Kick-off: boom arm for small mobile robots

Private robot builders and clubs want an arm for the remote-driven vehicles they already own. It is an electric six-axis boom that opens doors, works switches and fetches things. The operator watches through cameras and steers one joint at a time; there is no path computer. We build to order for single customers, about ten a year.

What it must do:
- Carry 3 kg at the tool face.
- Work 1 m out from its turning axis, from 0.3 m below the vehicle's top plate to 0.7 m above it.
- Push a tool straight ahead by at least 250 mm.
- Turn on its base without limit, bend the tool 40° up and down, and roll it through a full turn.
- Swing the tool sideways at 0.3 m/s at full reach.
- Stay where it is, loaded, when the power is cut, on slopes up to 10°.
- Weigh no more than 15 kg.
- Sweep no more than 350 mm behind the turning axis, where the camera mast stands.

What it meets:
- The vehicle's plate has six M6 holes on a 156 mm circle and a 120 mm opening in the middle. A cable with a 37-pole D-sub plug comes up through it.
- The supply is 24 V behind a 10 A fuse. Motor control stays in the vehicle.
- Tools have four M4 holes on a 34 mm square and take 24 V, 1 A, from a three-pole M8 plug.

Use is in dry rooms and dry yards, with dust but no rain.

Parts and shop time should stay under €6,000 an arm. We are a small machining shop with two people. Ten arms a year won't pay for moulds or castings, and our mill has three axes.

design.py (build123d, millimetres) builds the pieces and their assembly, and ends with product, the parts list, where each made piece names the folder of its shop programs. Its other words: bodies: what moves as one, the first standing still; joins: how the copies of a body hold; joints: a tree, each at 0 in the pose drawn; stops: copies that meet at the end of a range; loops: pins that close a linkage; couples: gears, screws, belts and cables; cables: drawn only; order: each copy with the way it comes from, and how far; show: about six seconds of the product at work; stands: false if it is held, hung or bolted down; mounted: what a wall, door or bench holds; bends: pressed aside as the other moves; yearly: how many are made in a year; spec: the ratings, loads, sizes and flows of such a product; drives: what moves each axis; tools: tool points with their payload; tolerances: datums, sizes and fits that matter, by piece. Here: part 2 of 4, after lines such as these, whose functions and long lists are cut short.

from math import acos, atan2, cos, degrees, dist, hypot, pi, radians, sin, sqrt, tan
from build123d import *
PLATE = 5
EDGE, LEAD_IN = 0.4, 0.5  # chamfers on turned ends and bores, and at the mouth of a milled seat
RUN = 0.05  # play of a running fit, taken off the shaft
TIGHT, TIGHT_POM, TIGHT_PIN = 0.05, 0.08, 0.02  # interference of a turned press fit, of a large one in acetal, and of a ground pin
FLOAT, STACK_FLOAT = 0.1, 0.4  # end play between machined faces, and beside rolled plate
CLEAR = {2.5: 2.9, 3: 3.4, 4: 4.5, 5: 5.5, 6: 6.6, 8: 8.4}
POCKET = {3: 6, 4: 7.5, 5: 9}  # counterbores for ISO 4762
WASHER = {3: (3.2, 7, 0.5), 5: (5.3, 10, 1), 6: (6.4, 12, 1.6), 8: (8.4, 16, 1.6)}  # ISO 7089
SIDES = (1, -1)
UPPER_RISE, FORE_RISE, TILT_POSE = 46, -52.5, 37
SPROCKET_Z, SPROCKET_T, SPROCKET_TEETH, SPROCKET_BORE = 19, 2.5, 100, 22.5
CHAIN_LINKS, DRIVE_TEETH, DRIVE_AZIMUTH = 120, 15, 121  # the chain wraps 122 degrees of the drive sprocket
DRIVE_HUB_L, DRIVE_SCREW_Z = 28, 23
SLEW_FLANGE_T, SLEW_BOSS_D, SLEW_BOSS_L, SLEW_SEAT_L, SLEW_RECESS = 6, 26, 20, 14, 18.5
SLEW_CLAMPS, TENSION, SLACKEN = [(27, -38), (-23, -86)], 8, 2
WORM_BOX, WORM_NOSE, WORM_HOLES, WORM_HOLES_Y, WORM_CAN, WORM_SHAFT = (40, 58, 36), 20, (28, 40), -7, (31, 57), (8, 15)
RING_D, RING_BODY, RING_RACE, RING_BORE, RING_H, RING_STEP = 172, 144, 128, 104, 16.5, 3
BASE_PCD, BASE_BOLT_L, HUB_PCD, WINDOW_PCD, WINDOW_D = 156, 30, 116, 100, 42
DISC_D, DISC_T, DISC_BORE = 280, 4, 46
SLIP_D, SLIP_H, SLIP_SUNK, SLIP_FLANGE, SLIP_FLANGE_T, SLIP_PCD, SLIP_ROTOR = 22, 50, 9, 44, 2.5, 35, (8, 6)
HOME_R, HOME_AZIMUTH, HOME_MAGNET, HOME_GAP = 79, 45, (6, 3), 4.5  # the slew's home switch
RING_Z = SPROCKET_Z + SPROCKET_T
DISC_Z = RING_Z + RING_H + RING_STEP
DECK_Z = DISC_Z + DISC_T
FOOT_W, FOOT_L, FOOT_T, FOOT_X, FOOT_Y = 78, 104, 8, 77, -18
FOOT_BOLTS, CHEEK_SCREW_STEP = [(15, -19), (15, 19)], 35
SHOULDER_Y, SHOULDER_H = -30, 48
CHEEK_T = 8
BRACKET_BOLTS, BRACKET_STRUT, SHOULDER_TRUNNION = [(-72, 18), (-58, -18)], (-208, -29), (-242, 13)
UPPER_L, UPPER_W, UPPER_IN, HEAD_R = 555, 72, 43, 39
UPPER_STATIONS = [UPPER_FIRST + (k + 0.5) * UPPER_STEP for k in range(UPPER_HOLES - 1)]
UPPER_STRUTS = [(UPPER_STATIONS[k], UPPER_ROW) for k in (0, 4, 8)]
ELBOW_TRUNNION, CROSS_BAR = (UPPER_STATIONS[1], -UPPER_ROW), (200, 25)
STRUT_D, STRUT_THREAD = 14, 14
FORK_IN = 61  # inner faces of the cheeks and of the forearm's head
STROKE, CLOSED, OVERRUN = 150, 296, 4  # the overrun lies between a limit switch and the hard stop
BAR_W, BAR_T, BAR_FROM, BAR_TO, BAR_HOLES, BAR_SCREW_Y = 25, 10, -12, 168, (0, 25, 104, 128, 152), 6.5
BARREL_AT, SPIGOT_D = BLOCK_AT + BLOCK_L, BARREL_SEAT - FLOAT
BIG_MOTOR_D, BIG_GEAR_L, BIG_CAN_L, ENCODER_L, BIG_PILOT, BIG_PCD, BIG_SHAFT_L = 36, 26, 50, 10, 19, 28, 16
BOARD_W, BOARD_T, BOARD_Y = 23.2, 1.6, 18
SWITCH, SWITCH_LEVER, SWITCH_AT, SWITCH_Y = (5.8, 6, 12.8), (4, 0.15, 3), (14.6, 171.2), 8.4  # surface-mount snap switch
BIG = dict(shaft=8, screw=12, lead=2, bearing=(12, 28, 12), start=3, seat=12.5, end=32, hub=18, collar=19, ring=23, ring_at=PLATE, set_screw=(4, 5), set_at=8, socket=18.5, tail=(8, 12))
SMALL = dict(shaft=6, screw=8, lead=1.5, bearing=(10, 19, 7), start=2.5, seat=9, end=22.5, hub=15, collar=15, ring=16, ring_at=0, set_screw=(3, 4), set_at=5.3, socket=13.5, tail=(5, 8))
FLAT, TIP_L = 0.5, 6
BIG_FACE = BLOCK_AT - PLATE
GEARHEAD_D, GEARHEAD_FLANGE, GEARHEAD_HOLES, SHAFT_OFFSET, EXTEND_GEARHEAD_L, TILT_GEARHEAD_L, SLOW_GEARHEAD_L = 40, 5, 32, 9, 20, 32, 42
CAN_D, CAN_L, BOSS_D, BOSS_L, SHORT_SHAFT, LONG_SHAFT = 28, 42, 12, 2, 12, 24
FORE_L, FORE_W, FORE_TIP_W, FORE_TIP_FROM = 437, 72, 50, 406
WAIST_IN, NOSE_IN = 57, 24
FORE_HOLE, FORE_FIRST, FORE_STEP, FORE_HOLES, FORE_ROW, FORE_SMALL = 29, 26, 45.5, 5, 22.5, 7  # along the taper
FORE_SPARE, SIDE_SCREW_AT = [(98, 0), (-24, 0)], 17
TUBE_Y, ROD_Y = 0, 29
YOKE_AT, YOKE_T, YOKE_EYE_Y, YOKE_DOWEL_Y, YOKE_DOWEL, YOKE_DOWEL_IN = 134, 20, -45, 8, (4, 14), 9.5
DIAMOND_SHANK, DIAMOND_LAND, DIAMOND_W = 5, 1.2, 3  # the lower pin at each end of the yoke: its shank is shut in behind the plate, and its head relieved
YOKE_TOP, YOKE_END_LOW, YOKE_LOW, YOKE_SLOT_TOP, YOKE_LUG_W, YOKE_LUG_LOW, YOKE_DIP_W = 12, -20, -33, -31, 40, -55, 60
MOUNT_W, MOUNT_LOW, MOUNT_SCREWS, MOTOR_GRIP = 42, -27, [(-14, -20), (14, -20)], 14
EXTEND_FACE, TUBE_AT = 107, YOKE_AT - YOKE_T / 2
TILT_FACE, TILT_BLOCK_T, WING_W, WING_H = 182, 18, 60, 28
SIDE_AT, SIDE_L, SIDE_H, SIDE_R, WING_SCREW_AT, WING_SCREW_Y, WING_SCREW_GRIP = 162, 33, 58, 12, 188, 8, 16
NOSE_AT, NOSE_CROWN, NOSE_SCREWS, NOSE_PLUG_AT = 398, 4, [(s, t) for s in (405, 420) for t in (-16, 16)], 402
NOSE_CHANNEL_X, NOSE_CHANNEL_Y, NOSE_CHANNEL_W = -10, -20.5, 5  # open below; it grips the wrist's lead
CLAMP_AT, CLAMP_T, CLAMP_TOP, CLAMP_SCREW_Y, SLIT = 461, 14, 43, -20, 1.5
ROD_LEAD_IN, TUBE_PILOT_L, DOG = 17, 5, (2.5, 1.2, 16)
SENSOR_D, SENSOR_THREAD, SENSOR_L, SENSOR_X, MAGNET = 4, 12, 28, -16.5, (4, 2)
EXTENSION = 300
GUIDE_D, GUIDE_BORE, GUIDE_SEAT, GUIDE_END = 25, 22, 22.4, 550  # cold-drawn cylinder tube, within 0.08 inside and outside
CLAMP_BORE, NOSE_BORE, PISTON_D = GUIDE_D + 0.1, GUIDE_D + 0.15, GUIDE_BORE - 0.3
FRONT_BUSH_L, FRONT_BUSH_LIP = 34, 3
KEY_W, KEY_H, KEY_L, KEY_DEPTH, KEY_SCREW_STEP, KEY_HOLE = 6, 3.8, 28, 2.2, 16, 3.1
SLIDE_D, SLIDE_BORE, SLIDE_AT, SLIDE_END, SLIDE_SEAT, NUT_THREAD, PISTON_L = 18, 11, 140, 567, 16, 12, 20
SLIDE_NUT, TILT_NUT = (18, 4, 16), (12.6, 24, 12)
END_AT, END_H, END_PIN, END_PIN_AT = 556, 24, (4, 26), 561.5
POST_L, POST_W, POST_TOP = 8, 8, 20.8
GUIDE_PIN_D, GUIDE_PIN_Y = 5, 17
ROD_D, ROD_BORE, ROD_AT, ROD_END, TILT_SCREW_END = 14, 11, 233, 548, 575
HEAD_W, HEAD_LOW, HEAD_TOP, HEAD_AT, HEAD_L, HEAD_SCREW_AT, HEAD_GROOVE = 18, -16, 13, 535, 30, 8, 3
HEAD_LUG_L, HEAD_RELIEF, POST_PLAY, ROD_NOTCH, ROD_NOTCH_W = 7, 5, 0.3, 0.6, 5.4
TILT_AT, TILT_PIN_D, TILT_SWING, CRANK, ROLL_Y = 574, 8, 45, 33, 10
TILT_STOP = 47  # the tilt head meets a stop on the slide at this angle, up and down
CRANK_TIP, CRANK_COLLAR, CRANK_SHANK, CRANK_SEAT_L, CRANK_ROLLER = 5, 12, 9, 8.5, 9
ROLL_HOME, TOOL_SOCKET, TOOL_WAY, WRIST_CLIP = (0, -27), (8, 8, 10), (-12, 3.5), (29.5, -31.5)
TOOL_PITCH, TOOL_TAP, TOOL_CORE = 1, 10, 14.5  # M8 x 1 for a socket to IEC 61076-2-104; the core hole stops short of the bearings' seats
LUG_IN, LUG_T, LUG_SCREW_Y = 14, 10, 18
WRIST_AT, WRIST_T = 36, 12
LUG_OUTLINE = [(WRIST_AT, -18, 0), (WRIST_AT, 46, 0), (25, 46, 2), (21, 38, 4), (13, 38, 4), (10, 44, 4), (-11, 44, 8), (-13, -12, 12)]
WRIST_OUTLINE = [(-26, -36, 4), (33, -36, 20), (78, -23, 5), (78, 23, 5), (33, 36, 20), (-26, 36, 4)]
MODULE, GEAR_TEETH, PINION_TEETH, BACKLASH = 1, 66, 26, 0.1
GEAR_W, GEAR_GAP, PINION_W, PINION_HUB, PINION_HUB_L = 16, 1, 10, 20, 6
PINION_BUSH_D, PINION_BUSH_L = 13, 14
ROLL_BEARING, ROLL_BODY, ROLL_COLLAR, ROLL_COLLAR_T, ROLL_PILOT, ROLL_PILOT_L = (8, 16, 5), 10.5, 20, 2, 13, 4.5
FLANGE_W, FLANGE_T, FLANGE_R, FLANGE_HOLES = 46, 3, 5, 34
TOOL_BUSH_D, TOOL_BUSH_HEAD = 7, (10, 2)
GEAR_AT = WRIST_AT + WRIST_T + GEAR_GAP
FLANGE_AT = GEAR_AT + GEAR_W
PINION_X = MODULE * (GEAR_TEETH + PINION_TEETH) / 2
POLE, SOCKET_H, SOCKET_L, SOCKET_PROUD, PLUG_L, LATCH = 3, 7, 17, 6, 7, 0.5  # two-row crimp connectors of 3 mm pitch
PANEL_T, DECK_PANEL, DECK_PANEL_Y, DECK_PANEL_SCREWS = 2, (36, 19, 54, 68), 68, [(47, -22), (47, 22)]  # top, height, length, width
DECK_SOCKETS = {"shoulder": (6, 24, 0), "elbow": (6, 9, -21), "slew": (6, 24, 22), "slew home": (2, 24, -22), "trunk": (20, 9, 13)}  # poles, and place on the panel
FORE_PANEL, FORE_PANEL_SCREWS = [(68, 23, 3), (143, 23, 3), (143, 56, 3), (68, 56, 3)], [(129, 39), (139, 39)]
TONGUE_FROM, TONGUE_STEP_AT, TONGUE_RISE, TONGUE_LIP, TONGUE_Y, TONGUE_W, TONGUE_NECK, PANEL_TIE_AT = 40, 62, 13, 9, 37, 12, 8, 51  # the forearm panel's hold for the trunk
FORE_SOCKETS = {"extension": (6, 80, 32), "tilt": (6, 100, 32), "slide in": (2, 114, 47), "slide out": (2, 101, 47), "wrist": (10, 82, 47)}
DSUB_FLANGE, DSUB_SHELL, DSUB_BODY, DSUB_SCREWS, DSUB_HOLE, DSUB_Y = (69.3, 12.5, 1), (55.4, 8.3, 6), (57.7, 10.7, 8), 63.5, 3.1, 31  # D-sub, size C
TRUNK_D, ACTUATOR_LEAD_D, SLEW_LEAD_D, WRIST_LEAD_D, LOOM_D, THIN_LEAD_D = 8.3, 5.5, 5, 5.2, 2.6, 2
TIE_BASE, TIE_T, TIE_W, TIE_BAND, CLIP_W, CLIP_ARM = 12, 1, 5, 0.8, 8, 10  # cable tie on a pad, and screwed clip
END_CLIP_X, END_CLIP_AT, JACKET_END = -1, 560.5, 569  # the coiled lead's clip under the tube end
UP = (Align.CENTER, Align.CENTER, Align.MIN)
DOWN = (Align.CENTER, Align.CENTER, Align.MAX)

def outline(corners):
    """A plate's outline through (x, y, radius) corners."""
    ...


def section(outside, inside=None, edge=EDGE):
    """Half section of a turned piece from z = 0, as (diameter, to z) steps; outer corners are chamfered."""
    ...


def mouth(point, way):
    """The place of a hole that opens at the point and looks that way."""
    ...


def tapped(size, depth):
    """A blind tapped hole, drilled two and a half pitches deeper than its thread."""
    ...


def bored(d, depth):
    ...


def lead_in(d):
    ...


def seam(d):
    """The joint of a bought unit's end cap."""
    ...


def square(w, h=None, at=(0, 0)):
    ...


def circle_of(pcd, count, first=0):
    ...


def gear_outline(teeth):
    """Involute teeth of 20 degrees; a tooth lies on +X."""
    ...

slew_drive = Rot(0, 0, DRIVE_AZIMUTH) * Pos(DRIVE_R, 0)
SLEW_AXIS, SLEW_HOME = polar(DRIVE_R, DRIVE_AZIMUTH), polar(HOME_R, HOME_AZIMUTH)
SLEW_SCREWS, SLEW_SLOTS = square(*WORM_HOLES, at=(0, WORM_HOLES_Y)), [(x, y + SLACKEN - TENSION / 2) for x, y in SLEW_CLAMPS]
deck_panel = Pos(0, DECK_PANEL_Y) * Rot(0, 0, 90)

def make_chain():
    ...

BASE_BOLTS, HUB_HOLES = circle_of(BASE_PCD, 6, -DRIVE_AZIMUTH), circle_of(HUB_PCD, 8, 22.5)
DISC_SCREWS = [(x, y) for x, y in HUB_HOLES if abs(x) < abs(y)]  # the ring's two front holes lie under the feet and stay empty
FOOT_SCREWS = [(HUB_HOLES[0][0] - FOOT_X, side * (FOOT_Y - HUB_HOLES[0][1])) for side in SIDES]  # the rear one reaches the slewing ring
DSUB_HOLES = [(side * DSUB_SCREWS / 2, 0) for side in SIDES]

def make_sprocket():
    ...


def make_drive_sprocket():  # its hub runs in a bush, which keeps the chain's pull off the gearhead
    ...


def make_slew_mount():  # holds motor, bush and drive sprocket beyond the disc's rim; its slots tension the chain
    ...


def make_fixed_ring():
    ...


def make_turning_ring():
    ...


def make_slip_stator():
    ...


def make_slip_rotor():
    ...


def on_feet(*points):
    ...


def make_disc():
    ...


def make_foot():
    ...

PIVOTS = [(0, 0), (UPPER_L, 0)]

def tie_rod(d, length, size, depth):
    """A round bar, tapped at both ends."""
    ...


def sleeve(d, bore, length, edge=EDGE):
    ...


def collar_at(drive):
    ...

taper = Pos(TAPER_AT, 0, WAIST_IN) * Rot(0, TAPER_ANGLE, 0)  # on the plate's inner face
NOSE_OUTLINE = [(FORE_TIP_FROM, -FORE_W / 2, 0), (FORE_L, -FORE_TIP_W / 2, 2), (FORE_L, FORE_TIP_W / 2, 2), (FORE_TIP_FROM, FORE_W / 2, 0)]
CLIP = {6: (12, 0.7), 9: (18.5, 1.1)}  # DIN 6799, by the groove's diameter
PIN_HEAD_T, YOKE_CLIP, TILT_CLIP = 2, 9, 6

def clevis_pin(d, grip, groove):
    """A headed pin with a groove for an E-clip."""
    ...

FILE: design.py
def spindle_seat(y, thickness):
    """Seat of an angular contact bearing, open to the motor, and the holes for the motor's four screws."""
    with Locations(mouth((0, y, 0), (0, 0, -1))):
        CounterBoreHole(SMALL["ring"] / 2, SMALL["bearing"][1] / 2, collar_at(SMALL))
        lead_in(SMALL["bearing"][1])
    with Locations(*[(x, t, thickness) for x, t in square(GEARHEAD_HOLES, at=(0, y + SHAFT_OFFSET))]):
        CounterBoreHole(CLEAR[3] / 2, POCKET[3] / 2, thickness - MOTOR_GRIP)


MOUNT_T = TUBE_AT - EXTEND_FACE


def make_motor_mount():
    top = TUBE_Y + SHAFT_OFFSET + MOUNT_W / 2
    with BuildPart() as mount:
        with BuildSketch():
            with Locations((0, (top + MOUNT_LOW) / 2)):
                RectangleRounded(MOUNT_W, top - MOUNT_LOW, 2)
            with Locations((0, ROD_Y + SHAFT_OFFSET)):  # clears the tilt motor
                Circle(CAN_D / 2 + 0.5, mode=Mode.SUBTRACT)
        extrude(amount=MOUNT_T)
        with Locations((0, TUBE_Y, MOUNT_T)):  # centres the guide tube on the screw's bearing
            Cylinder((GUIDE_SEAT - RUN) / 2, TUBE_PILOT_L, align=UP)
        spindle_seat(TUBE_Y, MOUNT_T)
        with Locations(*MOUNT_SCREWS):
            Hole(CLEAR[5] / 2)
    return mount.part


def tube_clamp(thickness):
    """Bore, slit and cross screw that clamp a block on the guide tube."""
    with Locations((0, TUBE_Y)):
        Hole(CLAMP_BORE / 2)
        Box(SLIT, GUIDE_D + 5, thickness, align=(Align.CENTER, Align.MAX, Align.MIN), mode=Mode.SUBTRACT)
    with Locations(mouth((0, TUBE_Y, 0), (0, 0, -1))):
        lead_in(CLAMP_BORE)
    with Locations(mouth((WING_W / 2, CLAMP_SCREW_Y, thickness / 2), (1, 0, 0))):
        bored(4, WING_W)
        bored(CLEAR[4], WING_W / 2)
        bored(POCKET[4], (WING_W - MOUNT_W) / 2 + 4)


def make_tilt_block():
    half = [(MOUNT_W / 2, MOUNT_LOW, 1), (MOUNT_W / 2, -WING_H / 2, 4), (WING_W / 2, -WING_H / 2, 1), (WING_W / 2, WING_H / 2, 1), (MOUNT_W / 2, WING_H / 2, 4), (MOUNT_W / 2, ROD_Y + SHAFT_OFFSET + MOUNT_W / 2, 1)]
    with BuildPart() as block:
        extrude(outline(half + [(-x, y, r) for x, y, r in half[::-1]]), TILT_BLOCK_T)
        spindle_seat(ROD_Y, TILT_BLOCK_T)
        tube_clamp(TILT_BLOCK_T)
        with Locations(*[mouth((x, y, WING_SCREW_AT - TILT_FACE), (x, 0, 0)) for x, y in square(WING_W, 2 * WING_SCREW_Y)]):
            tapped(4, 10.5)
        with Locations(mouth((-WING_W / 2, TUBE_Y, TILT_BLOCK_T / 2), (-1, 0, 0))):  # M4; a dog screw places and clocks the block on the guide tube
            bored(4, WING_W / 2)
    return block.part


def make_side_piece():
    """Wedge between the tilt block and the forearm's taper, in the plate's coordinates."""
    with BuildPart() as piece:
        with BuildSketch(Plane.XY.offset(WING_W / 2)), Locations((SIDE_AT, 0)):
            RectangleRounded(SIDE_L, SIDE_H, SIDE_R, align=(Align.MIN, Align.CENTER))
        extrude(amount=WAIST_IN)
        split(bisect_by=Plane(taper), keep=Keep.BOTTOM)
        with Locations(*[(WING_SCREW_AT, side * WING_SCREW_Y, WING_W / 2 + WING_SCREW_GRIP + 15) for side in SIDES]):
            CounterBoreHole(CLEAR[4] / 2, POCKET[4] / 2, 15)
        with Locations(taper), Locations(*[(SIDE_SCREW_AT, side * FORE_ROW) for side in SIDES]):
            tapped(5, 12)
    return piece.part


ROD_GUIDE, NOSE_RELIEF = ROD_D + 0.5, (12, 419)


def make_nose_block():
    with BuildPart() as block:
        extrude(outline([(s, t + NOSE_CROWN * (t > 0), r) for s, t, r in [(NOSE_AT, FORE_W / 2, 0), (NOSE_AT, -FORE_W / 2, 0), *NOSE_OUTLINE]]), 2 * NOSE_IN)
        for y, d in ((TUBE_Y, NOSE_BORE), (ROD_Y, ROD_GUIDE)):
            with Locations(mouth((NOSE_AT, y, NOSE_IN), (-1, 0, 0))):
                Hole(d / 2)
                lead_in(d)
        with Locations((NOSE_AT, NOSE_CHANNEL_Y, NOSE_IN - NOSE_CHANNEL_X)):
            Box(FORE_L - NOSE_AT, FORE_W, NOSE_CHANNEL_W, align=(Align.MIN, Align.MAX, Align.CENTER), mode=Mode.SUBTRACT)
        with Locations(mouth((NOSE_PLUG_AT, FORE_W / 2 + NOSE_CROWN, NOSE_IN), (0, 1, 0))):  # M4; a set screw shuts the rod's grease hole
            bored(4, ROD_D / 2)
        with Locations(*[mouth((s, t, NOSE_IN * (1 + side)), (0, 0, side)) for s, t in NOSE_SCREWS for side in SIDES]):
            tapped(5, 11.5)
        with Locations(mouth((NOSE_RELIEF[1], ROD_Y + ROD_D, NOSE_IN), (0, 1, 0))):  # blunts the edge where the rod comes out
            bored(NOSE_RELIEF[0], ROD_D)
    return block.part


def make_clamp_block():  # the tilt rod clocks it; it is slid along the tube to set its limit switch
    with BuildPart() as block:
        with BuildSketch(), Locations((0, (CLAMP_TOP + MOUNT_LOW) / 2)):
            RectangleRounded(MOUNT_W, CLAMP_TOP - MOUNT_LOW, 1)
        extrude(amount=CLAMP_T)
        tube_clamp(CLAMP_T)
        with Locations((0, ROD_Y, CLAMP_T)):  # lead-in: the tilt rod leaves this guide and comes back into it
            CounterSinkHole(ROD_GUIDE / 2, ROD_LEAD_IN / 2, counter_sink_angle=90)
        with Locations((SENSOR_X, TUBE_Y)):  # M4
            Hole(SENSOR_D / 2)
    return block.part


def make_reed_switch():
    with BuildPart() as switch:
        revolve(section([(SENSOR_D, SENSOR_THREAD), (SENSOR_D + 2, SENSOR_L)]), Axis.Z)
    return switch.part


KEY_AT = GUIDE_END - FRONT_BUSH_L / 2
KEY_SCREWS, KEY_BACK = [side * KEY_SCREW_STEP / 2 for side in SIDES], sqrt(GUIDE_SEAT**2 - (KEY_W - RUN) ** 2) / 2


def key_mouths(z0):
    return [mouth((0, -GUIDE_D / 2, KEY_AT + s - z0), (0, -1, 0)) for s in KEY_SCREWS]


def dog_mouth(z0):
    return mouth((-GUIDE_D / 2, 0, TILT_FACE + TILT_BLOCK_T / 2 - z0), (-1, 0, 0))


def make_guide_tube():
    length = GUIDE_END - TUBE_AT
    with BuildPart() as tube:
        revolve(section([(GUIDE_D, length)], [(GUIDE_SEAT, TUBE_PILOT_L + 1), (GUIDE_BORE, length - FRONT_BUSH_L - 1), (GUIDE_SEAT, length)]), Axis.Z)
        with Locations(*key_mouths(TUBE_AT)):
            bored(KEY_HOLE, GUIDE_D / 2)
        with Locations(dog_mouth(TUBE_AT)):
            bored(DOG[0], GUIDE_D / 2)
    return tube.part


def make_front_bush():  # the key holds it in the guide tube
    length = FRONT_BUSH_L + FRONT_BUSH_LIP
    with BuildPart() as bush:
        revolve(section([(GUIDE_SEAT - RUN, FRONT_BUSH_L), (GUIDE_D, length)], [(SLIDE_D + 0.2, length)]), Axis.Z)
        with BuildSketch(Plane.XZ), Locations((0, FRONT_BUSH_L / 2)):
            SlotOverall(KEY_L, KEY_W, rotation=90)
        extrude(amount=GUIDE_D, mode=Mode.SUBTRACT)
    return bush.part


def make_slide_key():  # two M3 screws draw it against the guide tube's bore; without them it slides out with the front bush
    with BuildPart() as key:
        with BuildSketch():
            SlotOverall(KEY_L - RUN, KEY_W - RUN)
        extrude(amount=KEY_H)
        with Locations(*[(s, 0) for s in KEY_SCREWS]):
            Hole(3 / 2)
    return key.part


KEYWAY = (KEY_AT - KEY_L / 2 - EXTENSION - OVERRUN, SLIDE_END + KEY_W)  # open at the front
SLIDE_TIP_AT = SLIDE_AT + SLIDE_NUT[2] + EXTENSION + OVERRUN - 1


def make_slide_tube():  # the piston's seat is knurled
    length = SLIDE_END - SLIDE_AT
    with BuildPart() as tube:
        revolve(section([(SLIDE_SEAT + TIGHT_POM, PISTON_L), (SLIDE_D, length)], [(SLIDE_BORE, length)]), Axis.Z)
        with Locations(mouth((0, 0, 0), (0, 0, -1))):
            bored(NUT_THREAD, SLIDE_NUT[2] + 2)
        with BuildSketch(Plane.XZ.offset(SLIDE_D / 2)), Locations((0, sum(KEYWAY) / 2 - SLIDE_AT)):
            SlotCenterToCenter(KEYWAY[1] - KEYWAY[0], KEY_W, rotation=90)
        extrude(amount=-KEY_DEPTH, mode=Mode.SUBTRACT)
        with Locations(mouth((0, 0, END_PIN_AT - SLIDE_AT), (1, 0, 0))):
            Hole(END_PIN[0] / 2)
    return tube.part


MAGNET_X, MAGNET_AT = SLIDE_SEAT / 2, SLIDE_AT + PISTON_L - 4


def make_piston():
    with BuildPart() as piston:
        revolve(section([(PISTON_D, PISTON_L)], [(SLIDE_SEAT, PISTON_L)]), Axis.Z)
        with Locations(mouth((0, GUIDE_BORE / 2, MAGNET_AT - SLIDE_AT), (0, 1, 0))):
            bored(MAGNET[0] - TIGHT, GUIDE_BORE / 2)
    return piston.part


CRANK_AT = TILT_AT - CRANK * sin(radians(TILT_POSE))
HEAD_STOPS = [HEAD_AT - CRANK_AT + TILT_AT - side * CRANK * sin(radians(TILT_STOP)) for side in SIDES]  # the head's rear face, with the wrist up and down
POST_AT = HEAD_STOPS[1] + HEAD_LUG_L
GUIDE_PIN_L = POST_AT + POST_L - HEAD_STOPS[0]


def make_tube_end():  # origin on the tilt pin; its post holds the guide pin, and stops the tilt downward
    rear, front, half = END_AT - TILT_AT, POST_AT + POST_L - TILT_AT, END_H / 2
    with BuildPart() as end:
        extrude(outline([(rear, -half, 0), (front, -half, 20), (front, half, 0), (rear, half, 0)]), LUG_IN - FLOAT, both=True)
        with Locations((front, half)):
            Box(POST_L, POST_TOP - half, POST_W, align=(Align.MAX, Align.MIN, Align.CENTER))
        Hole(TILT_PIN_D / 2)
        with Locations((END_PIN_AT - TILT_AT, 0)):
            Hole((END_PIN[0] - TIGHT_PIN) / 2)
        with Locations(mouth((rear, 0, 0), (-1, 0, 0))):
            bored(SLIDE_D + 0.1, SLIDE_END - END_AT)
            lead_in(SLIDE_D + 0.1)
        with Locations(mouth((front, GUIDE_PIN_Y, 0), (1, 0, 0))):
            bored(GUIDE_PIN_D - TIGHT_PIN, POST_L)
        with Locations(mouth((END_CLIP_AT - TILT_AT, -half, CLIP_ARM - END_CLIP_X), (0, -1, 0))):  # for the coiled lead's clip
            tapped(3, 7)
    return end.part


def make_guide_pin():  # carries the tilt head wherever the extension stands; the washer screwed to its tail stops the tilt upward
    return tie_rod(GUIDE_PIN_D, GUIDE_PIN_L, 3, 5.5)


def make_tilt_rod():
    with BuildPart() as rod:
        revolve(section([(ROD_D, ROD_END - ROD_AT)], [(ROD_BORE, ROD_END - ROD_AT)]), Axis.Z)
        with Locations(mouth((0, 0, 0), (0, 0, -1))):
            bored(NUT_THREAD, TILT_NUT[2] + 2)
        with Locations((0, ROD_D / 2 - ROD_NOTCH, HEAD_AT + HEAD_SCREW_AT - ROD_AT)):  # seats the head's set screw
            Box(ROD_D, ROD_D, ROD_NOTCH_W, align=(Align.CENTER, Align.MIN, Align.CENTER), mode=Mode.SUBTRACT)
    return rod.part


GROOVE_END, CHANNEL_W, CHANNEL_H = CRANK * cos(radians(TILT_STOP)) - ROD_Y - LEAD_IN, POST_W + 2 * POST_PLAY, POST_TOP + POST_PLAY - ROD_Y - HEAD_LOW


def make_tilt_head():
    """The wrist's rollers run in its two grooves, and its lug slides on the guide pin between the stops."""
    with BuildPart() as head:
        with Locations((0, HEAD_LOW)):
            Box(HEAD_W, HEAD_TOP - HEAD_LOW, HEAD_L, align=(Align.CENTER, Align.MIN, Align.MIN))
        with Locations((0, HEAD_LOW, HEAD_LUG_L)):  # frees the lug's face, and passes over the post
            Box(HEAD_W, CHANNEL_H, HEAD_RELIEF, align=(Align.CENTER, Align.MIN, Align.MIN), mode=Mode.SUBTRACT)
            Box(CHANNEL_W, CHANNEL_H, HEAD_L, align=(Align.CENTER, Align.MIN, Align.MIN), mode=Mode.SUBTRACT)
        with Locations(mouth((0, 0, 0), (0, 0, -1))):
            CounterBoreHole((SMALL["screw"] + 0.5) / 2, (ROD_D + 0.1) / 2, ROD_END - HEAD_AT)
            lead_in(ROD_D + 0.1)
        with Locations((0, TUBE_Y + GUIDE_PIN_Y - ROD_Y)):
            Hole((GUIDE_PIN_D + 0.2) / 2)
        with BuildSketch(Plane.YZ.offset(HEAD_W / 2), Plane.YZ.offset(-HEAD_W / 2)), Locations((GROOVE_END + HEAD_L / 2, CRANK_AT - HEAD_AT)):  # shut below; the rollers go in from above
            SlotCenterToCenter(HEAD_L, CRANK_ROLLER)
        extrude(amount=HEAD_GROOVE, both=True, mode=Mode.SUBTRACT)
        with Locations(mouth((0, HEAD_TOP, HEAD_SCREW_AT), (0, 1, 0))):
            bored(5, HEAD_TOP)
    return head.part


# ---------------------------------------------------------------- wrist

def make_lug():
    with BuildPart() as lug:
        extrude(outline(LUG_OUTLINE), LUG_T)
        Hole(TILT_PIN_D / 2)
        with Locations((0, CRANK, LUG_T)):
            bored(CRANK_SHANK, CRANK_SEAT_L)
        with Locations(*[mouth((WRIST_AT, ROLL_Y + side * LUG_SCREW_Y, LUG_T / 2), (1, 0, 0)) for side in SIDES]):
            tapped(4, 14)
    return lug.part


def make_left_lug():
    with BuildPart() as lug:
        mirror(make_lug(), Plane.XY.offset(LUG_T / 2))
    return lug.part


CRANK_IN = HEAD_W / 2 - HEAD_GROOVE + 2 * FLOAT


def make_crank_pin():
    with BuildPart() as pin:
        revolve(section([(CRANK_TIP - RUN, HEAD_GROOVE), (CRANK_COLLAR, LUG_IN - CRANK_IN), (CRANK_SHANK + TIGHT_POM, LUG_IN + CRANK_SEAT_L - STACK_FLOAT - CRANK_IN)], edge=0.3), Axis.Z)
    return pin.part


def make_crank_roller():  # turns on the crank pin, so that the groove puts little side load on the guide pin
    return sleeve(CRANK_ROLLER - RUN, CRANK_TIP, HEAD_GROOVE - FLOAT, 0.2)


def make_tilt_pin():
    return clevis_pin(TILT_PIN_D, 2 * (LUG_IN + LUG_T), TILT_CLIP)


LUG_SCREWS = square(2 * LUG_IN + LUG_T, 2 * LUG_SCREW_Y)
ROLL_SCREWS = square(GEARHEAD_HOLES, at=(PINION_X + SHAFT_OFFSET, 0))
LUG_SCREW_SINK = 4.5
WRIST_CLIP_SCREW = (WRIST_CLIP[0], WRIST_CLIP[1] + CLIP_ARM)
tool_mouth = mouth((WRIST_OUTLINE[0][0], 0, WRIST_T / 2), (-1, 0, 0))


def make_wrist_plate():
    _, outside, width = ROLL_BEARING
    with BuildPart() as plate:
        extrude(outline(WRIST_OUTLINE), WRIST_T)
        Hole((outside - 3) / 2)
        with Locations(mouth((0, 0, 0), (0, 0, -1)), (0, 0, WRIST_T)):
            bored(outside - TIGHT_POM, width)
            lead_in(outside - TIGHT_POM)
        with Locations(ROLL_HOME):
            Hole(SENSOR_D / 2)  # M4 for the home switch
        with Locations(tool_mouth):  # the tool's socket, and the way for its wires
            bored(TOOL_SOCKET[0], TOOL_TAP)
            bored(TOOL_SOCKET[0] - TOOL_PITCH, TOOL_CORE)
        with Locations(mouth((TOOL_WAY[0], 0, 0), (0, 0, -1))):
            bored(TOOL_WAY[1], WRIST_T / 2)
        with Locations(mouth((*WRIST_CLIP_SCREW, 0), (0, 0, -1))):
            tapped(3, 7)
        with Locations((PINION_X, 0)):
            Hole((BOSS_D + 0.1) / 2)
        with Locations(*ROLL_SCREWS):
            Hole(CLEAR[3] / 2)
        with Locations(*[(x, y, WRIST_T) for x, y in LUG_SCREWS]):
            CounterBoreHole(CLEAR[4] / 2, POCKET[4] / 2, LUG_SCREW_SINK)
    return plate.part


def make_roll_shaft():
    front = FLANGE_AT - WRIST_AT
    with BuildPart() as shaft:
        revolve(section([(ROLL_BEARING[0], WRIST_T), (ROLL_BODY + TIGHT_POM, front - ROLL_COLLAR_T), (ROLL_COLLAR, front), (ROLL_PILOT, front + ROLL_PILOT_L)]), Axis.Z)
        with Locations(mouth((0, 0, 0), (0, 0, -1)), (0, 0, front + ROLL_PILOT_L)):
            tapped(5, 10.5)
    return shaft.part


def make_roll_gear():
    with BuildPart() as gear:
        extrude(gear_outline(GEAR_TEETH), GEAR_W)
        with Locations((0, 0, GEAR_W)):
            CounterBoreHole(ROLL_BODY / 2, (ROLL_COLLAR + 0.4) / 2, ROLL_COLLAR_T)
        with Locations(*[mouth((x, y, 0), (0, 0, -1)) for x, y in square(FLANGE_HOLES)]):  # the tool bushes go in from behind
            CounterBoreHole(TOOL_BUSH_D / 2, (TOOL_BUSH_HEAD[0] + 0.4) / 2, TOOL_BUSH_HEAD[1])
        with Locations(mouth((*ROLL_HOME, 0), (0, 0, -1))):  # the home switch's magnet
            bored(MAGNET[0] - FLOAT, MAGNET[1])
    return gear.part


def make_tool_bush():  # knurled, with an M4 thread for the flange's and the tool's screws; its head takes their pull
    length = GEAR_W - FLOAT
    with BuildPart() as bush:
        revolve(section([TOOL_BUSH_HEAD, (TOOL_BUSH_D + TIGHT_POM, length)], [(4, length)], 0.3), Axis.Z)
    return bush.part


def make_pinion():
    with BuildPart() as pinion:
        Cylinder(PINION_HUB / 2, PINION_HUB_L, align=UP)
        extrude(Pos(0, 0, PINION_HUB_L) * gear_outline(PINION_TEETH), PINION_W)
        with Locations(mouth((0, 0, 0), (0, 0, -1))):
            CounterBoreHole(SMALL["shaft"] / 2, PINION_BUSH_D / 2, PINION_BUSH_L)
        with Locations(mouth((0, PINION_HUB / 2, PINION_HUB_L / 2), (0, 1, 0))):
            bored(CLEAR[3], PINION_HUB / 2)
    return pinion.part


def make_pinion_bush():  # knurled; it gives the set screw a thread in metal
    with BuildPart() as bush:
        revolve(section([(PINION_BUSH_D + TIGHT_POM, PINION_BUSH_L)], [(SMALL["shaft"], PINION_BUSH_L)]), Axis.Z)
        with Locations(mouth((0, PINION_BUSH_D, PINION_HUB_L / 2), (0, 1, 0))):
            bored(3, PINION_BUSH_D)
    return bush.part


def make_flange():
    with BuildPart() as flange:
        with BuildSketch():
            RectangleRounded(FLANGE_W, FLANGE_W, FLANGE_R)
        extrude(amount=FLANGE_T)
        Hole((ROLL_PILOT + 0.3) / 2)
        with Locations(*square(FLANGE_HOLES)):
            Hole(CLEAR[4] / 2)
    return flange.part


# ---------------------------------------------------------------- harness

def connector_width(poles):
    return POLE * poles / 2 + 1


def socket_cut_outs(sockets, turn):
    for poles, *place in sockets.values():
        with Locations(tuple(place)):
            Rectangle(connector_width(poles) + 1.9, SOCKET_H + 0.3, rotation=turn, mode=Mode.SUBTRACT)


def make_deck_panel():  # a Z of sheet; X runs to the rear
    top, height, length, width = DECK_PANEL
    inner, outer = PANEL_T, 2 * PANEL_T
    side_view = [(0, 0, 0), (top, 0, inner), (top, -height, outer), (length, -height, 0), (length, PANEL_T - height, 0), (top + PANEL_T, PANEL_T - height, inner), (top + PANEL_T, PANEL_T, outer), (0, PANEL_T, 0)]
    with BuildPart() as panel:
        extrude(Plane.XZ * outline(side_view), width / 2, both=True)
        with BuildSketch(), Locations((length / 2, 0)):
            RectangleRounded(length, width, 3)
        extrude(amount=height, both=True, mode=Mode.INTERSECT)
        with BuildSketch():
            Rectangle(2 * length, width)
            socket_cut_outs(DECK_SOCKETS, 90)
        extrude(amount=height, both=True, mode=Mode.INTERSECT)
        with Locations(*DECK_PANEL_SCREWS):
            Hole(CLEAR[3] / 2)
    return panel.part


def forearm_panel_plan(end=TONGUE_FROM, neck=PANEL_TIE_AT):
    """The panel from above. In the flat, its tongue's end and neck lie further to the rear."""
    with BuildSketch(mode=Mode.PRIVATE) as plan:
        add(outline(FORE_PANEL))
        with Locations((end, TONGUE_Y)):
            Rectangle(FORE_PANEL[1][0] - end, TONGUE_W, align=(Align.MIN, Align.CENTER))
        with Locations(*[(neck, TONGUE_Y + side * (TONGUE_NECK + TONGUE_W) / 2) for side in SIDES]):
            RectangleRounded(TIE_W + 1, TONGUE_W, 0.5, mode=Mode.SUBTRACT)
        socket_cut_outs(FORE_SOCKETS, 0)
        with Locations(*FORE_PANEL_SCREWS):
            Circle(CLEAR[3] / 2, mode=Mode.SUBTRACT)
    return plan.face()


def make_forearm_panel():  # the trunk is tied on the neck of its stepped tongue, so the elbow's swing stays off the sockets' crimps
    front, step, top, inner, outer = FORE_PANEL[1][0], TONGUE_STEP_AT, -TONGUE_RISE, PANEL_T, 2 * PANEL_T
    lip = [(TONGUE_FROM, top, outer), (TONGUE_FROM, top + TONGUE_LIP, 0), (TONGUE_FROM + PANEL_T, top + TONGUE_LIP, 0), (TONGUE_FROM + PANEL_T, top + PANEL_T, inner)]  # the trunk leaves over a bend, not a cut edge
    side_view = [(front, 0, 0), (step, 0, inner), (step, top, outer), *lip, (step - PANEL_T, top + PANEL_T, inner), (step - PANEL_T, PANEL_T, outer), (front, PANEL_T, 0)]
    with BuildPart() as panel:
        extrude(Plane.XZ * outline(side_view), FORK_IN, both=True)
        extrude(forearm_panel_plan(), TONGUE_RISE, both=True, mode=Mode.INTERSECT)
    return panel.part


def socket(poles):
    """Snaps into a panel whose face is z = 0. The catch on one side keys the plug."""
    width, rear = connector_width(poles), SOCKET_PROUD - SOCKET_L
    wing = [(width / 2, rear), (width / 2 + 0.95 + LATCH, -PANEL_T - RUN), (width / 2 + 0.25 + LATCH, -PANEL_T - RUN), (width / 2, rear + 3)]
    with BuildPart() as part:
        with Locations((0, 0, rear)):
            Box(width, SOCKET_H, SOCKET_L, align=UP)
        Box(width + 6, SOCKET_H - 2, 1.5, align=UP)
        Box(width + 1.7, SOCKET_H - 2, PANEL_T - LATCH, align=DOWN)
        for side in SIDES:
            extrude(Plane.XZ * outline([(side * x, z, 0) for x, z in wing]), 1.5, both=True)
        with Locations((0, SOCKET_H / 2, SOCKET_PROUD - 1)):
            Box(3, 2 * LATCH, 2)
        with Locations((0, 0, SOCKET_PROUD)):
            Box(width - 2, SOCKET_H - 2, PLUG_L, align=DOWN, mode=Mode.SUBTRACT)
    return part.part


def plug(poles):
    """Its shoulder is z = 0; the latch hooks behind the socket's catch."""
    width, side, back = connector_width(poles), SOCKET_H / 2, SOCKET_H / 2 + LATCH + 0.9
    latch = [(side, PLUG_L), (back, PLUG_L), (back, -4), (back - 0.8, -4), (side + RUN, -2 - RUN), (back - 0.8, -2 - RUN), (back - 0.8, PLUG_L - 1), (side, PLUG_L - 1)]
    with BuildPart() as part:
        Box(width, SOCKET_H, PLUG_L, align=UP)
        Box(width - 2 - FLOAT, SOCKET_H - 2 - FLOAT, PLUG_L - LATCH, align=DOWN)
        extrude(Plane.YZ * outline([(y, z, 0) for y, z in latch]), 1.5, both=True)
    return part.part


def make_base_socket():  # z = 0 lies against the sprocket's underside
    with BuildPart() as part:
        Box(*DSUB_FLANGE, align=DOWN)
        with BuildSketch():
            RectangleRounded(*DSUB_BODY[:2], 2)
        extrude(amount=DSUB_BODY[2])
        with BuildSketch(Plane.XY.offset(-DSUB_FLANGE[2])) as shell:
            Trapezoid(*DSUB_SHELL[:2], 80)
            fillet(shell.vertices(), 2.5)
        extrude(amount=-DSUB_SHELL[2])
        extrude(offset(shell.sketch.moved(Pos(0, 0, -DSUB_FLANGE[2])), -EDGE, mode=Mode.PRIVATE), -DSUB_SHELL[2], mode=Mode.SUBTRACT)
        with Locations(*DSUB_HOLES):
            Hole(DSUB_HOLE / 2)
    return part.part


def make_screw_lock():
    with BuildPart() as lock:
        extrude(hexagon(4.8), 5)
        Cylinder(3 / 2, 5, align=DOWN)
        with Locations((0, 0, 5)):
            bored(2.8, 4)
    return lock.part


def make_tool_socket():
    thread, length, flange = TOOL_SOCKET
    with BuildPart() as part:
        Cylinder(thread / 2, length, align=DOWN)
        extrude(hexagon(flange), 2)
        with Locations((0, 0, 2)):
            bored(thread - 2, length - 2)
    return part.part


def tie_height(d):
    return TIE_T + d / 2


def cable_tie(d):
    """The cable runs along X."""
    with BuildPart() as tie:
        Box(TIE_BASE, TIE_BASE, TIE_T, align=UP)
        with BuildSketch(Plane.YZ), Locations((0, tie_height(d))):
            Circle(d / 2 + TIE_BAND)
            Circle(d / 2, mode=Mode.SUBTRACT)
        extrude(amount=TIE_W / 2, both=True)
    return tie.part


STRUT_TIE_DROP = (STRUT_D + TRUNK_D) / 2 + TIE_T


def make_strut_tie():  # a figure of eight round the trunk, which runs along Y, and the strut above it
    with BuildPart() as tie:
        for plane, d in ((Plane.XZ, TRUNK_D), (Plane((0, 0, STRUT_TIE_DROP), z_dir=(1, 0, 0)), STRUT_D)):
            with BuildSketch(plane):
                Circle(d / 2 + TIE_BAND)
                Circle(d / 2, mode=Mode.SUBTRACT)
            extrude(amount=TIE_W / 2, both=True)
    return tie.part


def make_panel_tie():  # round the trunk, which runs along X, and the tongue's neck above it
    with BuildPart() as tie:
        with BuildSketch(Plane.YZ):
            for grow, mode in ((TIE_BAND, Mode.ADD), (0, Mode.SUBTRACT)):
                Circle(TRUNK_D / 2 + grow, mode=mode)
                Rectangle(TRUNK_D + 2 * grow, TRUNK_D / 2 + PANEL_T + grow, align=(Align.CENTER, Align.MIN), mode=mode)
        extrude(amount=TIE_W / 2, both=True)
    return tie.part


def make_cable_clip():  # the cable runs along X
    with BuildPart() as clip:
        with BuildSketch(Plane.YZ):
            Rectangle(CLIP_ARM + CLIP_W / 2, 2 * TIE_T, align=Align.MIN)
            with Locations((0, tie_height(WRIST_LEAD_D))):
                Circle(WRIST_LEAD_D / 2 + TIE_BAND)
                Circle(WRIST_LEAD_D / 2, mode=Mode.SUBTRACT)
        extrude(amount=CLIP_W / 2, both=True)
        with Locations((0, CLIP_ARM)):
            Hole(CLEAR[3] / 2)
    return clip.part


# ---------------------------------------------------------------- bought units and standard parts

def spur_gearhead(length):
    with BuildPart() as gearhead:
        with BuildSketch(), Locations((0, SHAFT_OFFSET)):
            RectangleRounded(GEARHEAD_D, GEARHEAD_D, 4)
        extrude(amount=-GEARHEAD_FLANGE)
        with Locations((0, SHAFT_OFFSET)):
            Cylinder(GEARHEAD_D / 2 - 0.5, length, align=DOWN)
        chamfer(gearhead.edges().sort_by(Axis.Z)[0], 1.5)
        with Locations((0, SHAFT_OFFSET, GEARHEAD_FLANGE - length)):
            seam(GEARHEAD_D - 1)
        Cylinder(BOSS_D / 2, BOSS_L, align=UP)
        with Locations((0, 0, BOSS_L)):
            bored(SMALL["shaft"] + RUN, BOSS_L + 10)
        with Locations(*square(GEARHEAD_HOLES, at=(0, SHAFT_OFFSET))):
            bored(3, GEARHEAD_FLANGE)
    return gearhead.part


def make_motor_can():
    with BuildPart() as can:
        with Locations((0, SHAFT_OFFSET)):
            Cylinder(CAN_D / 2, CAN_L, align=DOWN)
        fillet(can.edges().sort_by(Axis.Z)[0], 1)
    return can.part


def make_worm_gearhead():
    width, length, height = WORM_BOX
    with BuildPart() as gearhead:
        with BuildSketch(), Locations((0, WORM_NOSE - length / 2)):
            RectangleRounded(width, length, 4)
        extrude(amount=-height)
        Cylinder(BOSS_D / 2, BOSS_L, align=UP)
        with Locations((0, 0, BOSS_L)):
            bored(WORM_SHAFT[0] + RUN, BOSS_L + 10)
        with Locations(*SLEW_SCREWS):
            tapped(4, 8)
    return gearhead.part

def make_worm_motor():
    d, length = WORM_CAN
    with BuildPart() as motor:
        Cylinder(d / 2, length + ENCODER_L, align=UP)
        fillet(motor.edges().sort_by(Axis.Z)[-1], 2)
        with Locations((0, 0, length)):
            seam(d)
    return motor.part


def make_planetary_motor():
    with BuildPart() as motor:
        Cylinder(BIG_MOTOR_D / 2, BIG_GEAR_L, align=DOWN)
        Cylinder(BIG_MOTOR_D / 2 - 0.3, BIG_GEAR_L + BIG_CAN_L + ENCODER_L, align=DOWN)
        fillet(motor.edges().sort_by(Axis.Z)[0], 2)
        with Locations((0, 0, -BIG_GEAR_L - BIG_CAN_L)):
            seam(BIG_MOTOR_D - 0.6)
        Cylinder((BIG_PILOT - 0.2) / 2, BOSS_L, align=UP)
        with Locations((0, 0, BOSS_L)):
            bored(BIG["shaft"] + RUN, BOSS_L + 10)
        with Locations(*circle_of(BIG_PCD, 4, 45)):
            tapped(3, 7)
    return motor.part


def motor_shaft(d, length):
    with BuildPart() as shaft:
        with Locations((0, 0, -10)):
            Cylinder(d / 2, length + 10, align=UP)
        with Locations((0, d / 2 - FLAT, BOSS_L + 1)):
            Box(d, d, length, align=(Align.CENTER, Align.MIN, Align.MIN), mode=Mode.SUBTRACT)
    return shaft.part


def bearing_rings(bore, outside, width):
    race = bore + 0.32 * (outside - bore)
    return sleeve(race, bore, width, 0), sleeve(outside, race + 0.2, width, 0)


HEX = {5: (8, 3.5), 6: (10, 4), 8: (13, 5.3)}  # ISO 4017: across flats, head
SOCKET = {3: (5.5, 2.5), 4: (7, 3), 5: (8.5, 4), 6: (10, 5)}  # ISO 4762: head, key


def hexagon(flats):
    with BuildSketch(mode=Mode.PRIVATE) as sketch:
        RegularPolygon(flats / 2, 6, major_radius=False)
    return sketch.face()


def hex_bolt(size, length):
    with BuildPart() as bolt:
        extrude(hexagon(HEX[size][0]), HEX[size][1])
        Cylinder(size / 2, length, align=DOWN)
    return bolt.part


def hex_nut(size, height):
    with BuildPart() as nut:
        extrude(hexagon(HEX[size][0]), height)
        Hole(size / 2)
    return nut.part


def lock_nut(size, hexagon_h, height):
    with BuildPart() as nut:
        extrude(hexagon(HEX[size][0]), hexagon_h)
        Cylinder(HEX[size][0] / 2 - 0.25, height, align=UP)
        Hole(size / 2)
    return nut.part


def cap_screw(size, length):
    with BuildPart() as screw:
        Cylinder(SOCKET[size][0] / 2, size, align=UP)
        Cylinder(size / 2, length, align=DOWN)
        extrude(Pos(0, 0, size) * hexagon(SOCKET[size][1]), -size / 2, mode=Mode.SUBTRACT)
    return screw.part


def round_screw(size, length, head_d, head_h):
    with BuildPart() as screw:
        Cylinder(head_d / 2, head_h, align=UP)
        fillet(screw.edges().sort_by(Axis.Z)[-1], 0.7 * head_h)
        Cylinder(size / 2, length, align=DOWN)
        extrude(Pos(0, 0, head_h) * hexagon(0.6 * size), -head_h / 2, mode=Mode.SUBTRACT)
    return screw.part


def sunk_screw(size, length):
    with BuildPart() as screw:
        Cone(size / 2, 1.12 * size, 0.62 * size, align=DOWN)
        Cylinder(size / 2, length, align=DOWN)
        extrude(hexagon(0.6 * size), -0.4 * size, mode=Mode.SUBTRACT)
    return screw.part


def set_screw(size, length):
    with BuildPart() as screw:
        Cylinder(size / 2, length, align=DOWN)
        extrude(hexagon(size / 2), -0.4 * length, mode=Mode.SUBTRACT)
    return screw.part


def make_dog_screw():  # z = 0 on the shoulder behind its point
    d, point, length = DOG
    with BuildPart() as screw:
        with Locations((0, 0, length - point)):
            add(set_screw(4, length - point))
        Cylinder((d - RUN) / 2, point, align=DOWN)
    return screw.part


def washer(size):
    bore, outside, thickness = WASHER[size]
    return sleeve(outside, bore, thickness, 0)


def dowel(d, length):
    with BuildPart() as pin:
        Cylinder(d / 2, length, align=UP)
    return pin.part


def make_diamond_pin():  # its two lands only clock the plate about the round dowel, and leave the holes' distance 0.08 each way
    d, length = YOKE_DOWEL
    with BuildPart() as pin:
        Cylinder(DIAMOND_SHANK / 2, YOKE_DOWEL_IN, align=UP)
        with BuildSketch(Plane.XY.offset(YOKE_DOWEL_IN)):
            Polygon(*[(side * x, side * y) for side in SIDES for x, y in ((d / 2, -DIAMOND_LAND / 2), (d / 2, DIAMOND_LAND / 2), (0, DIAMOND_W / 2))], align=None)
            Circle((d - RUN) / 2, mode=Mode.INTERSECT)
        extrude(amount=length - YOKE_DOWEL_IN)
    return pin.part


def e_clip(groove):
    outside, thickness = CLIP[groove]
    with BuildPart() as clip:
        with BuildSketch():
            Circle(outside / 2)
            Circle(groove / 2, mode=Mode.SUBTRACT)
            Rectangle(outside, 0.85 * groove, align=(Align.MIN, Align.CENTER), mode=Mode.SUBTRACT)
        extrude(amount=thickness)
    return clip.part


def o_ring(bore, cord):
    with BuildPart() as ring:
        Torus((bore + cord) / 2, cord / 2)
    return ring.part


# ---------------------------------------------------------------- frames: X is the pivots' axis, Y across the link, Z along it

def point(frame, x=0, y=0, z=0):
    return list((frame * Pos(x, y, z)).position)


def way(frame, x=0, y=0, z=0):
    return list(Vector(point(frame, x, y, z)) - frame.position)


def link(origin, rise):
    return Pos(*origin) * Rot(90 - rise, 0, 0)


def spot(frame, place):
    return point(frame, 0, place[1], place[0])


def aimed(trunnion, eye, hole):
    """An actuator's frame, hung by that hole of its side bars, and how far its rod is out."""
    rise = degrees(atan2(eye[2] - trunnion[2], trunnion[1] - eye[1]))
    return link(trunnion, rise) * Pos(0, 0, -hole), dist(trunnion, eye) + hole - CLOSED


def swing(pivot, trunnion, eye, hole):
    """How far the angle at the pivot changes with the rod fully in, and fully out."""
    a, b = dist(pivot, trunnion), dist(pivot, eye)
    angle = lambda c: degrees(acos((a * a + b * b - c * c) / (2 * a * b)))
    return [angle(CLOSED - hole + out) - angle(dist(trunnion, eye)) for out in (0, STROKE)]


def across(frame, x, *places):
    """Z outward at both sides of a link, x from its middle."""
    return [frame * Pos(side * x, t, s) * Rot(0, 90 * side, 0) for s, t in places for side in SIDES]


def through(frame, x, place):
    """Z from the left side of a link toward the right."""
    return frame * Pos(-x, place[1], place[0]) * Rot(0, 90, 0)


def plates(frame, inner, thickness):
    """A pair of like flat plates, right and left."""
    return [frame * Pos(x, 0, 0) * Rot(0, -90, 0) for x in (inner + thickness, -inner)]


def handed(frame, x=0):
    """A pair of like pieces whose Z faces outward on both sides."""
    return [frame * Rot(0, 0, turn) * Pos(-x, 0, 0) * Rot(0, -90, 0) for turn in (180, 0)]


FLIP = Rot(180, 0, 0)
RADIAL = Rot(-90, 0, 0)  # Z toward +Y
base = Rot(0, 0, DRIVE_AZIMUTH)
feet = [Rot(0, 0, turn) * Pos(FOOT_X, side * FOOT_Y, DECK_Z) for turn, side in ((0, 1), (180, -1))]
slew_mount = Pos(*SLEW_AXIS, DECK_Z)
slew_gearhead = slew_mount * Pos(0, 0, SLEW_FLANGE_T) * Rot(0, 180, 0)
slew_motor = slew_gearhead * Pos(0, WORM_NOSE - WORM_BOX[1], -WORM_BOX[2] / 2) * Rot(90, 0, 0)
SLIP_Z = RING_Z - SLIP_SUNK
SHOULDER = (0, SHOULDER_Y, DECK_Z + FOOT_T + SHOULDER_H)
turret, upper = link(SHOULDER, 0), link(SHOULDER, UPPER_RISE)
ELBOW = point(upper, z=UPPER_L)
fore = link(ELBOW, FORE_RISE)
tube, rod = fore * Pos(0, TUBE_Y), fore * Pos(0, ROD_Y)
wrist = link(point(tube, z=TILT_AT), FORE_RISE + TILT_POSE)
hand = wrist * Pos(0, ROLL_Y)
roll_motor = hand * Pos(PINION_X, 0, WRIST_AT) * Rot(0, 0, -90)
roll_shaft = hand * Pos(PINION_X, 0, WRIST_AT)
spindles = [tube * Pos(0, 0, EXTEND_FACE), rod * Pos(0, 0, TILT_FACE)]
YOKE_EYE = (YOKE_AT, YOKE_EYE_Y)
ANCHORS = [(spot(turret, SHOULDER_TRUNNION), spot(upper, CROSS_BAR), BAR_HOLES[1]), (spot(upper, ELBOW_TRUNNION), spot(fore, YOKE_EYE), BAR_HOLES[0])]
barrels, ROD_OUT = zip(*(aimed(*anchor) for anchor in ANCHORS))
rams = [barrel * Pos(0, 0, out) for barrel, out in zip(barrels, ROD_OUT)]
motors = [barrel * Pos(0, 0, BIG_FACE) for barrel in barrels]
boards = [barrel * Plane((0, BOARD_Y + BOARD_T, BARREL_AT + FLOAT), x_dir=(0, 0, 1), z_dir=(0, -1, 0)).location for barrel in barrels]
switches = [board * Pos(x, SWITCH_Y, BOARD_T) * Rot(0, 0, turn) for board in boards for x, turn in zip(SWITCH_AT, (180, 0))]
trunnions = lambda x: across(turret, x, SHOULDER_TRUNNION) + across(upper, x, ELBOW_TRUNNION)
struts = lambda x: across(turret, x, BRACKET_STRUT) + across(upper, x, *UPPER_STRUTS)
pivot_ends = lambda lift: across(upper, FORK_IN + CHEEK_T + lift, PIVOTS[0]) + across(upper, FORK_IN + PLATE + lift, PIVOTS[1])
yoke_pins = lambda y: across(fore, WAIST_IN - YOKE_DOWEL_IN, (YOKE_AT, y))
side_screws = lambda lift: [side * taper * Pos(SIDE_SCREW_AT, y, PLATE + lift) for side in handed(fore) for y in (FORE_ROW, -FORE_ROW)]
drive_sprocket = slew_drive * Pos(0, 0, SPROCKET_Z)
base_socket = Pos(0, DSUB_Y, SPROCKET_Z)
panels = [Pos(0, 0, DECK_Z + DECK_PANEL[1]) * deck_panel, fore * Plane((0, YOKE_TOP + PANEL_T, 0), x_dir=(0, 0, 1), z_dir=(0, -1, 0)).location]
sockets = {lead: (poles, panel * Pos(x, y, PANEL_T) * Rot(0, 0, turn)) for panel, table, turn in zip(panels, (DECK_SOCKETS, FORE_SOCKETS), (90, 0)) for lead, (poles, x, y) in table.items()}
TRUNK_X, TRUNK_PAD, TRUNK_TIES = tie_height(TRUNK_D) - UPPER_IN, (UPPER_STATIONS[5], -3), [(s, y - STRUT_TIE_DROP) for s, y in UPPER_STRUTS[::2]]
BLOCK_TIE = (NOSE_CHANNEL_X, TILT_FACE + TILT_BLOCK_T / 2)
under_forearm = lambda *place: fore * Plane(place, x_dir=(0, 0, 1), z_dir=(0, -1, 0)).location
trunk_ties = [upper * Pos(-UPPER_IN, TRUNK_PAD[1], TRUNK_PAD[0]) * Rot(0, 90, 0), under_forearm(BLOCK_TIE[0], MOUNT_LOW, BLOCK_TIE[1])]
strut_tie = Pos(point(sockets["trunk"][1])[0], *spot(turret, BRACKET_BOLTS[0])[1:]) * Pos(0, 0, -STRUT_TIE_DROP)
arm_ties = [upper * Pos(TRUNK_X, y, s) * RADIAL for s, y in TRUNK_TIES]
end_clip = under_forearm(END_CLIP_X, TUBE_Y - END_H / 2, END_CLIP_AT)
wrist_plate = hand * Pos(0, 0, WRIST_AT)
wrist_clip = wrist_plate * Pos(*WRIST_CLIP) * Rot(0, 180, 0)
roll_gear = hand * Pos(0, 0, GEAR_AT) * Rot(0, 0, 180 / GEAR_TEETH)
guide_pin = tube * Pos(0, GUIDE_PIN_Y, HEAD_STOPS[0])
guide_pin_ends = [guide_pin * FLIP, guide_pin * Pos(0, 0, GUIDE_PIN_L)]
HOME_Z = BASE_BOLT_L + HOME_MAGNET[1] + HOME_GAP
REED_AT = (YOKE_AT + YOKE_T / 2 - SENSOR_THREAD, CLAMP_AT + SENSOR_THREAD - SENSOR_L)
pinion = roll_shaft * Pos(0, 0, FLANGE_AT - WRIST_AT - PINION_W - PINION_HUB_L)

if __name__ == "__main__":
    big_inner, big_outer = bearing_rings(*BIG["bearing"])
    small_inner, small_outer = bearing_rings(*SMALL["bearing"])
    roll_inner, roll_outer = bearing_rings(*ROLL_BEARING)
    motor_can, short_shaft = make_motor_can(), motor_shaft(SMALL["shaft"], SHORT_SHAFT)

    def copies(piece, places):
        return [place * piece for place in places]

    def along(frames, z):
        return [frame * Pos(0, 0, z) for frame in frames]

    def spread(frames, points, z):
        return [frame * Pos(x, y, z) for frame in frames for x, y in points]

    def on_flat(frames, shaft, length):
        return [frame * RADIAL * Pos(0, 0, shaft / 2 - FLAT + length) for frame in frames]

    def connectors(make, poles, z=0):
        return copies(make(poles), along([place for count, place in sockets.values() if count == poles], z))

    assembly = Compound(children=[
        base * Pos(0, 0, SPROCKET_Z) * make_sprocket(),  # Sprocket-1
        base * Pos(0, 0, RING_Z) * make_fixed_ring(),  # Fixed ring-1
        Pos(0, 0, RING_Z + RING_STEP) * make_turning_ring(),  # Turning ring-1
        *copies(cap_screw(6, BASE_BOLT_L), spread([base], BASE_BOLTS, BASE_BOLT_L)),  # Base bolt
        *copies(hex_nut(6, 5.2), spread([base], BASE_BOLTS, SPROCKET_Z - 5.2)),  # Base nut
        base * Pos(0, 0, SLIP_Z) * make_slip_stator(),  # Slip ring stator-1
        Pos(0, 0, SLIP_Z + SLIP_H - 2 * SLIP_ROTOR[1]) * make_slip_rotor(),  # Slip ring rotor-1
        *copies(round_screw(2.5, 5, 5, 2.1), spread([base], circle_of(SLIP_PCD, 3), RING_Z + SLIP_FLANGE_T)),  # Slip ring screw
        base_socket * make_base_socket(),  # Base socket-1
        *copies(make_screw_lock(), [place * FLIP for place in spread([base_socket], DSUB_HOLES, -DSUB_FLANGE[2])]),  # Screw lock
        Pos(*SLEW_HOME, BASE_BOLT_L) * dowel(*HOME_MAGNET),  # Home magnet-1
        Pos(0, 0, DISC_Z) * make_disc(),  # Disc-1
        *copies(cap_screw(5, 12), spread([Pos()], DISC_SCREWS, DECK_Z)),  # Disc screw
        slew_gearhead * make_worm_gearhead(),  # Slew gearhead-1
        slew_motor * make_worm_motor(),  # Slew motor-1
        slew_drive * Pos(0, 0, DECK_Z + SLEW_FLANGE_T) * Rot(0, 180, 0) * motor_shaft(*WORM_SHAFT),  # Slew shaft-1
        slew_mount * make_slew_mount(),  # Slew mount-1
        *copies(sunk_screw(4, 12), [place * FLIP for place in spread([slew_mount], SLEW_SCREWS, 0)]),  # Slew motor screw
        *copies(washer(5), spread([slew_mount], SLEW_CLAMPS, SLEW_FLANGE_T)),  # Tension washer
        *copies(cap_screw(5, 20), spread([slew_mount], SLEW_CLAMPS, SLEW_FLANGE_T + WASHER[5][2])),  # Tension screw
        *copies(lock_nut(5, 4.7, 6.2), [place * FLIP for place in spread([slew_mount], SLEW_CLAMPS, -DISC_T)] + spread([Pos()], on_feet(FOOT_SCREWS[0]), DECK_Z + FOOT_T)),  # Lock nut
        drive_sprocket * make_drive_sprocket(),  # Drive sprocket-1
        *copies(set_screw(5, 5), on_flat(along([drive_sprocket], DRIVE_SCREW_Z), WORM_SHAFT[0], 5)),  # Sprocket set screw
        base * Pos(0, 0, SPROCKET_Z + SPROCKET_T / 2) * make_chain(),  # Chain-1
        *copies(make_foot(), feet),  # Foot
        *copies(washer(8), spread(feet, FOOT_BOLTS, FOOT_T)),  # Foot washer
        *copies(hex_bolt(8, 25), spread(feet, FOOT_BOLTS, FOOT_T + WASHER[8][2])),  # Foot bolt
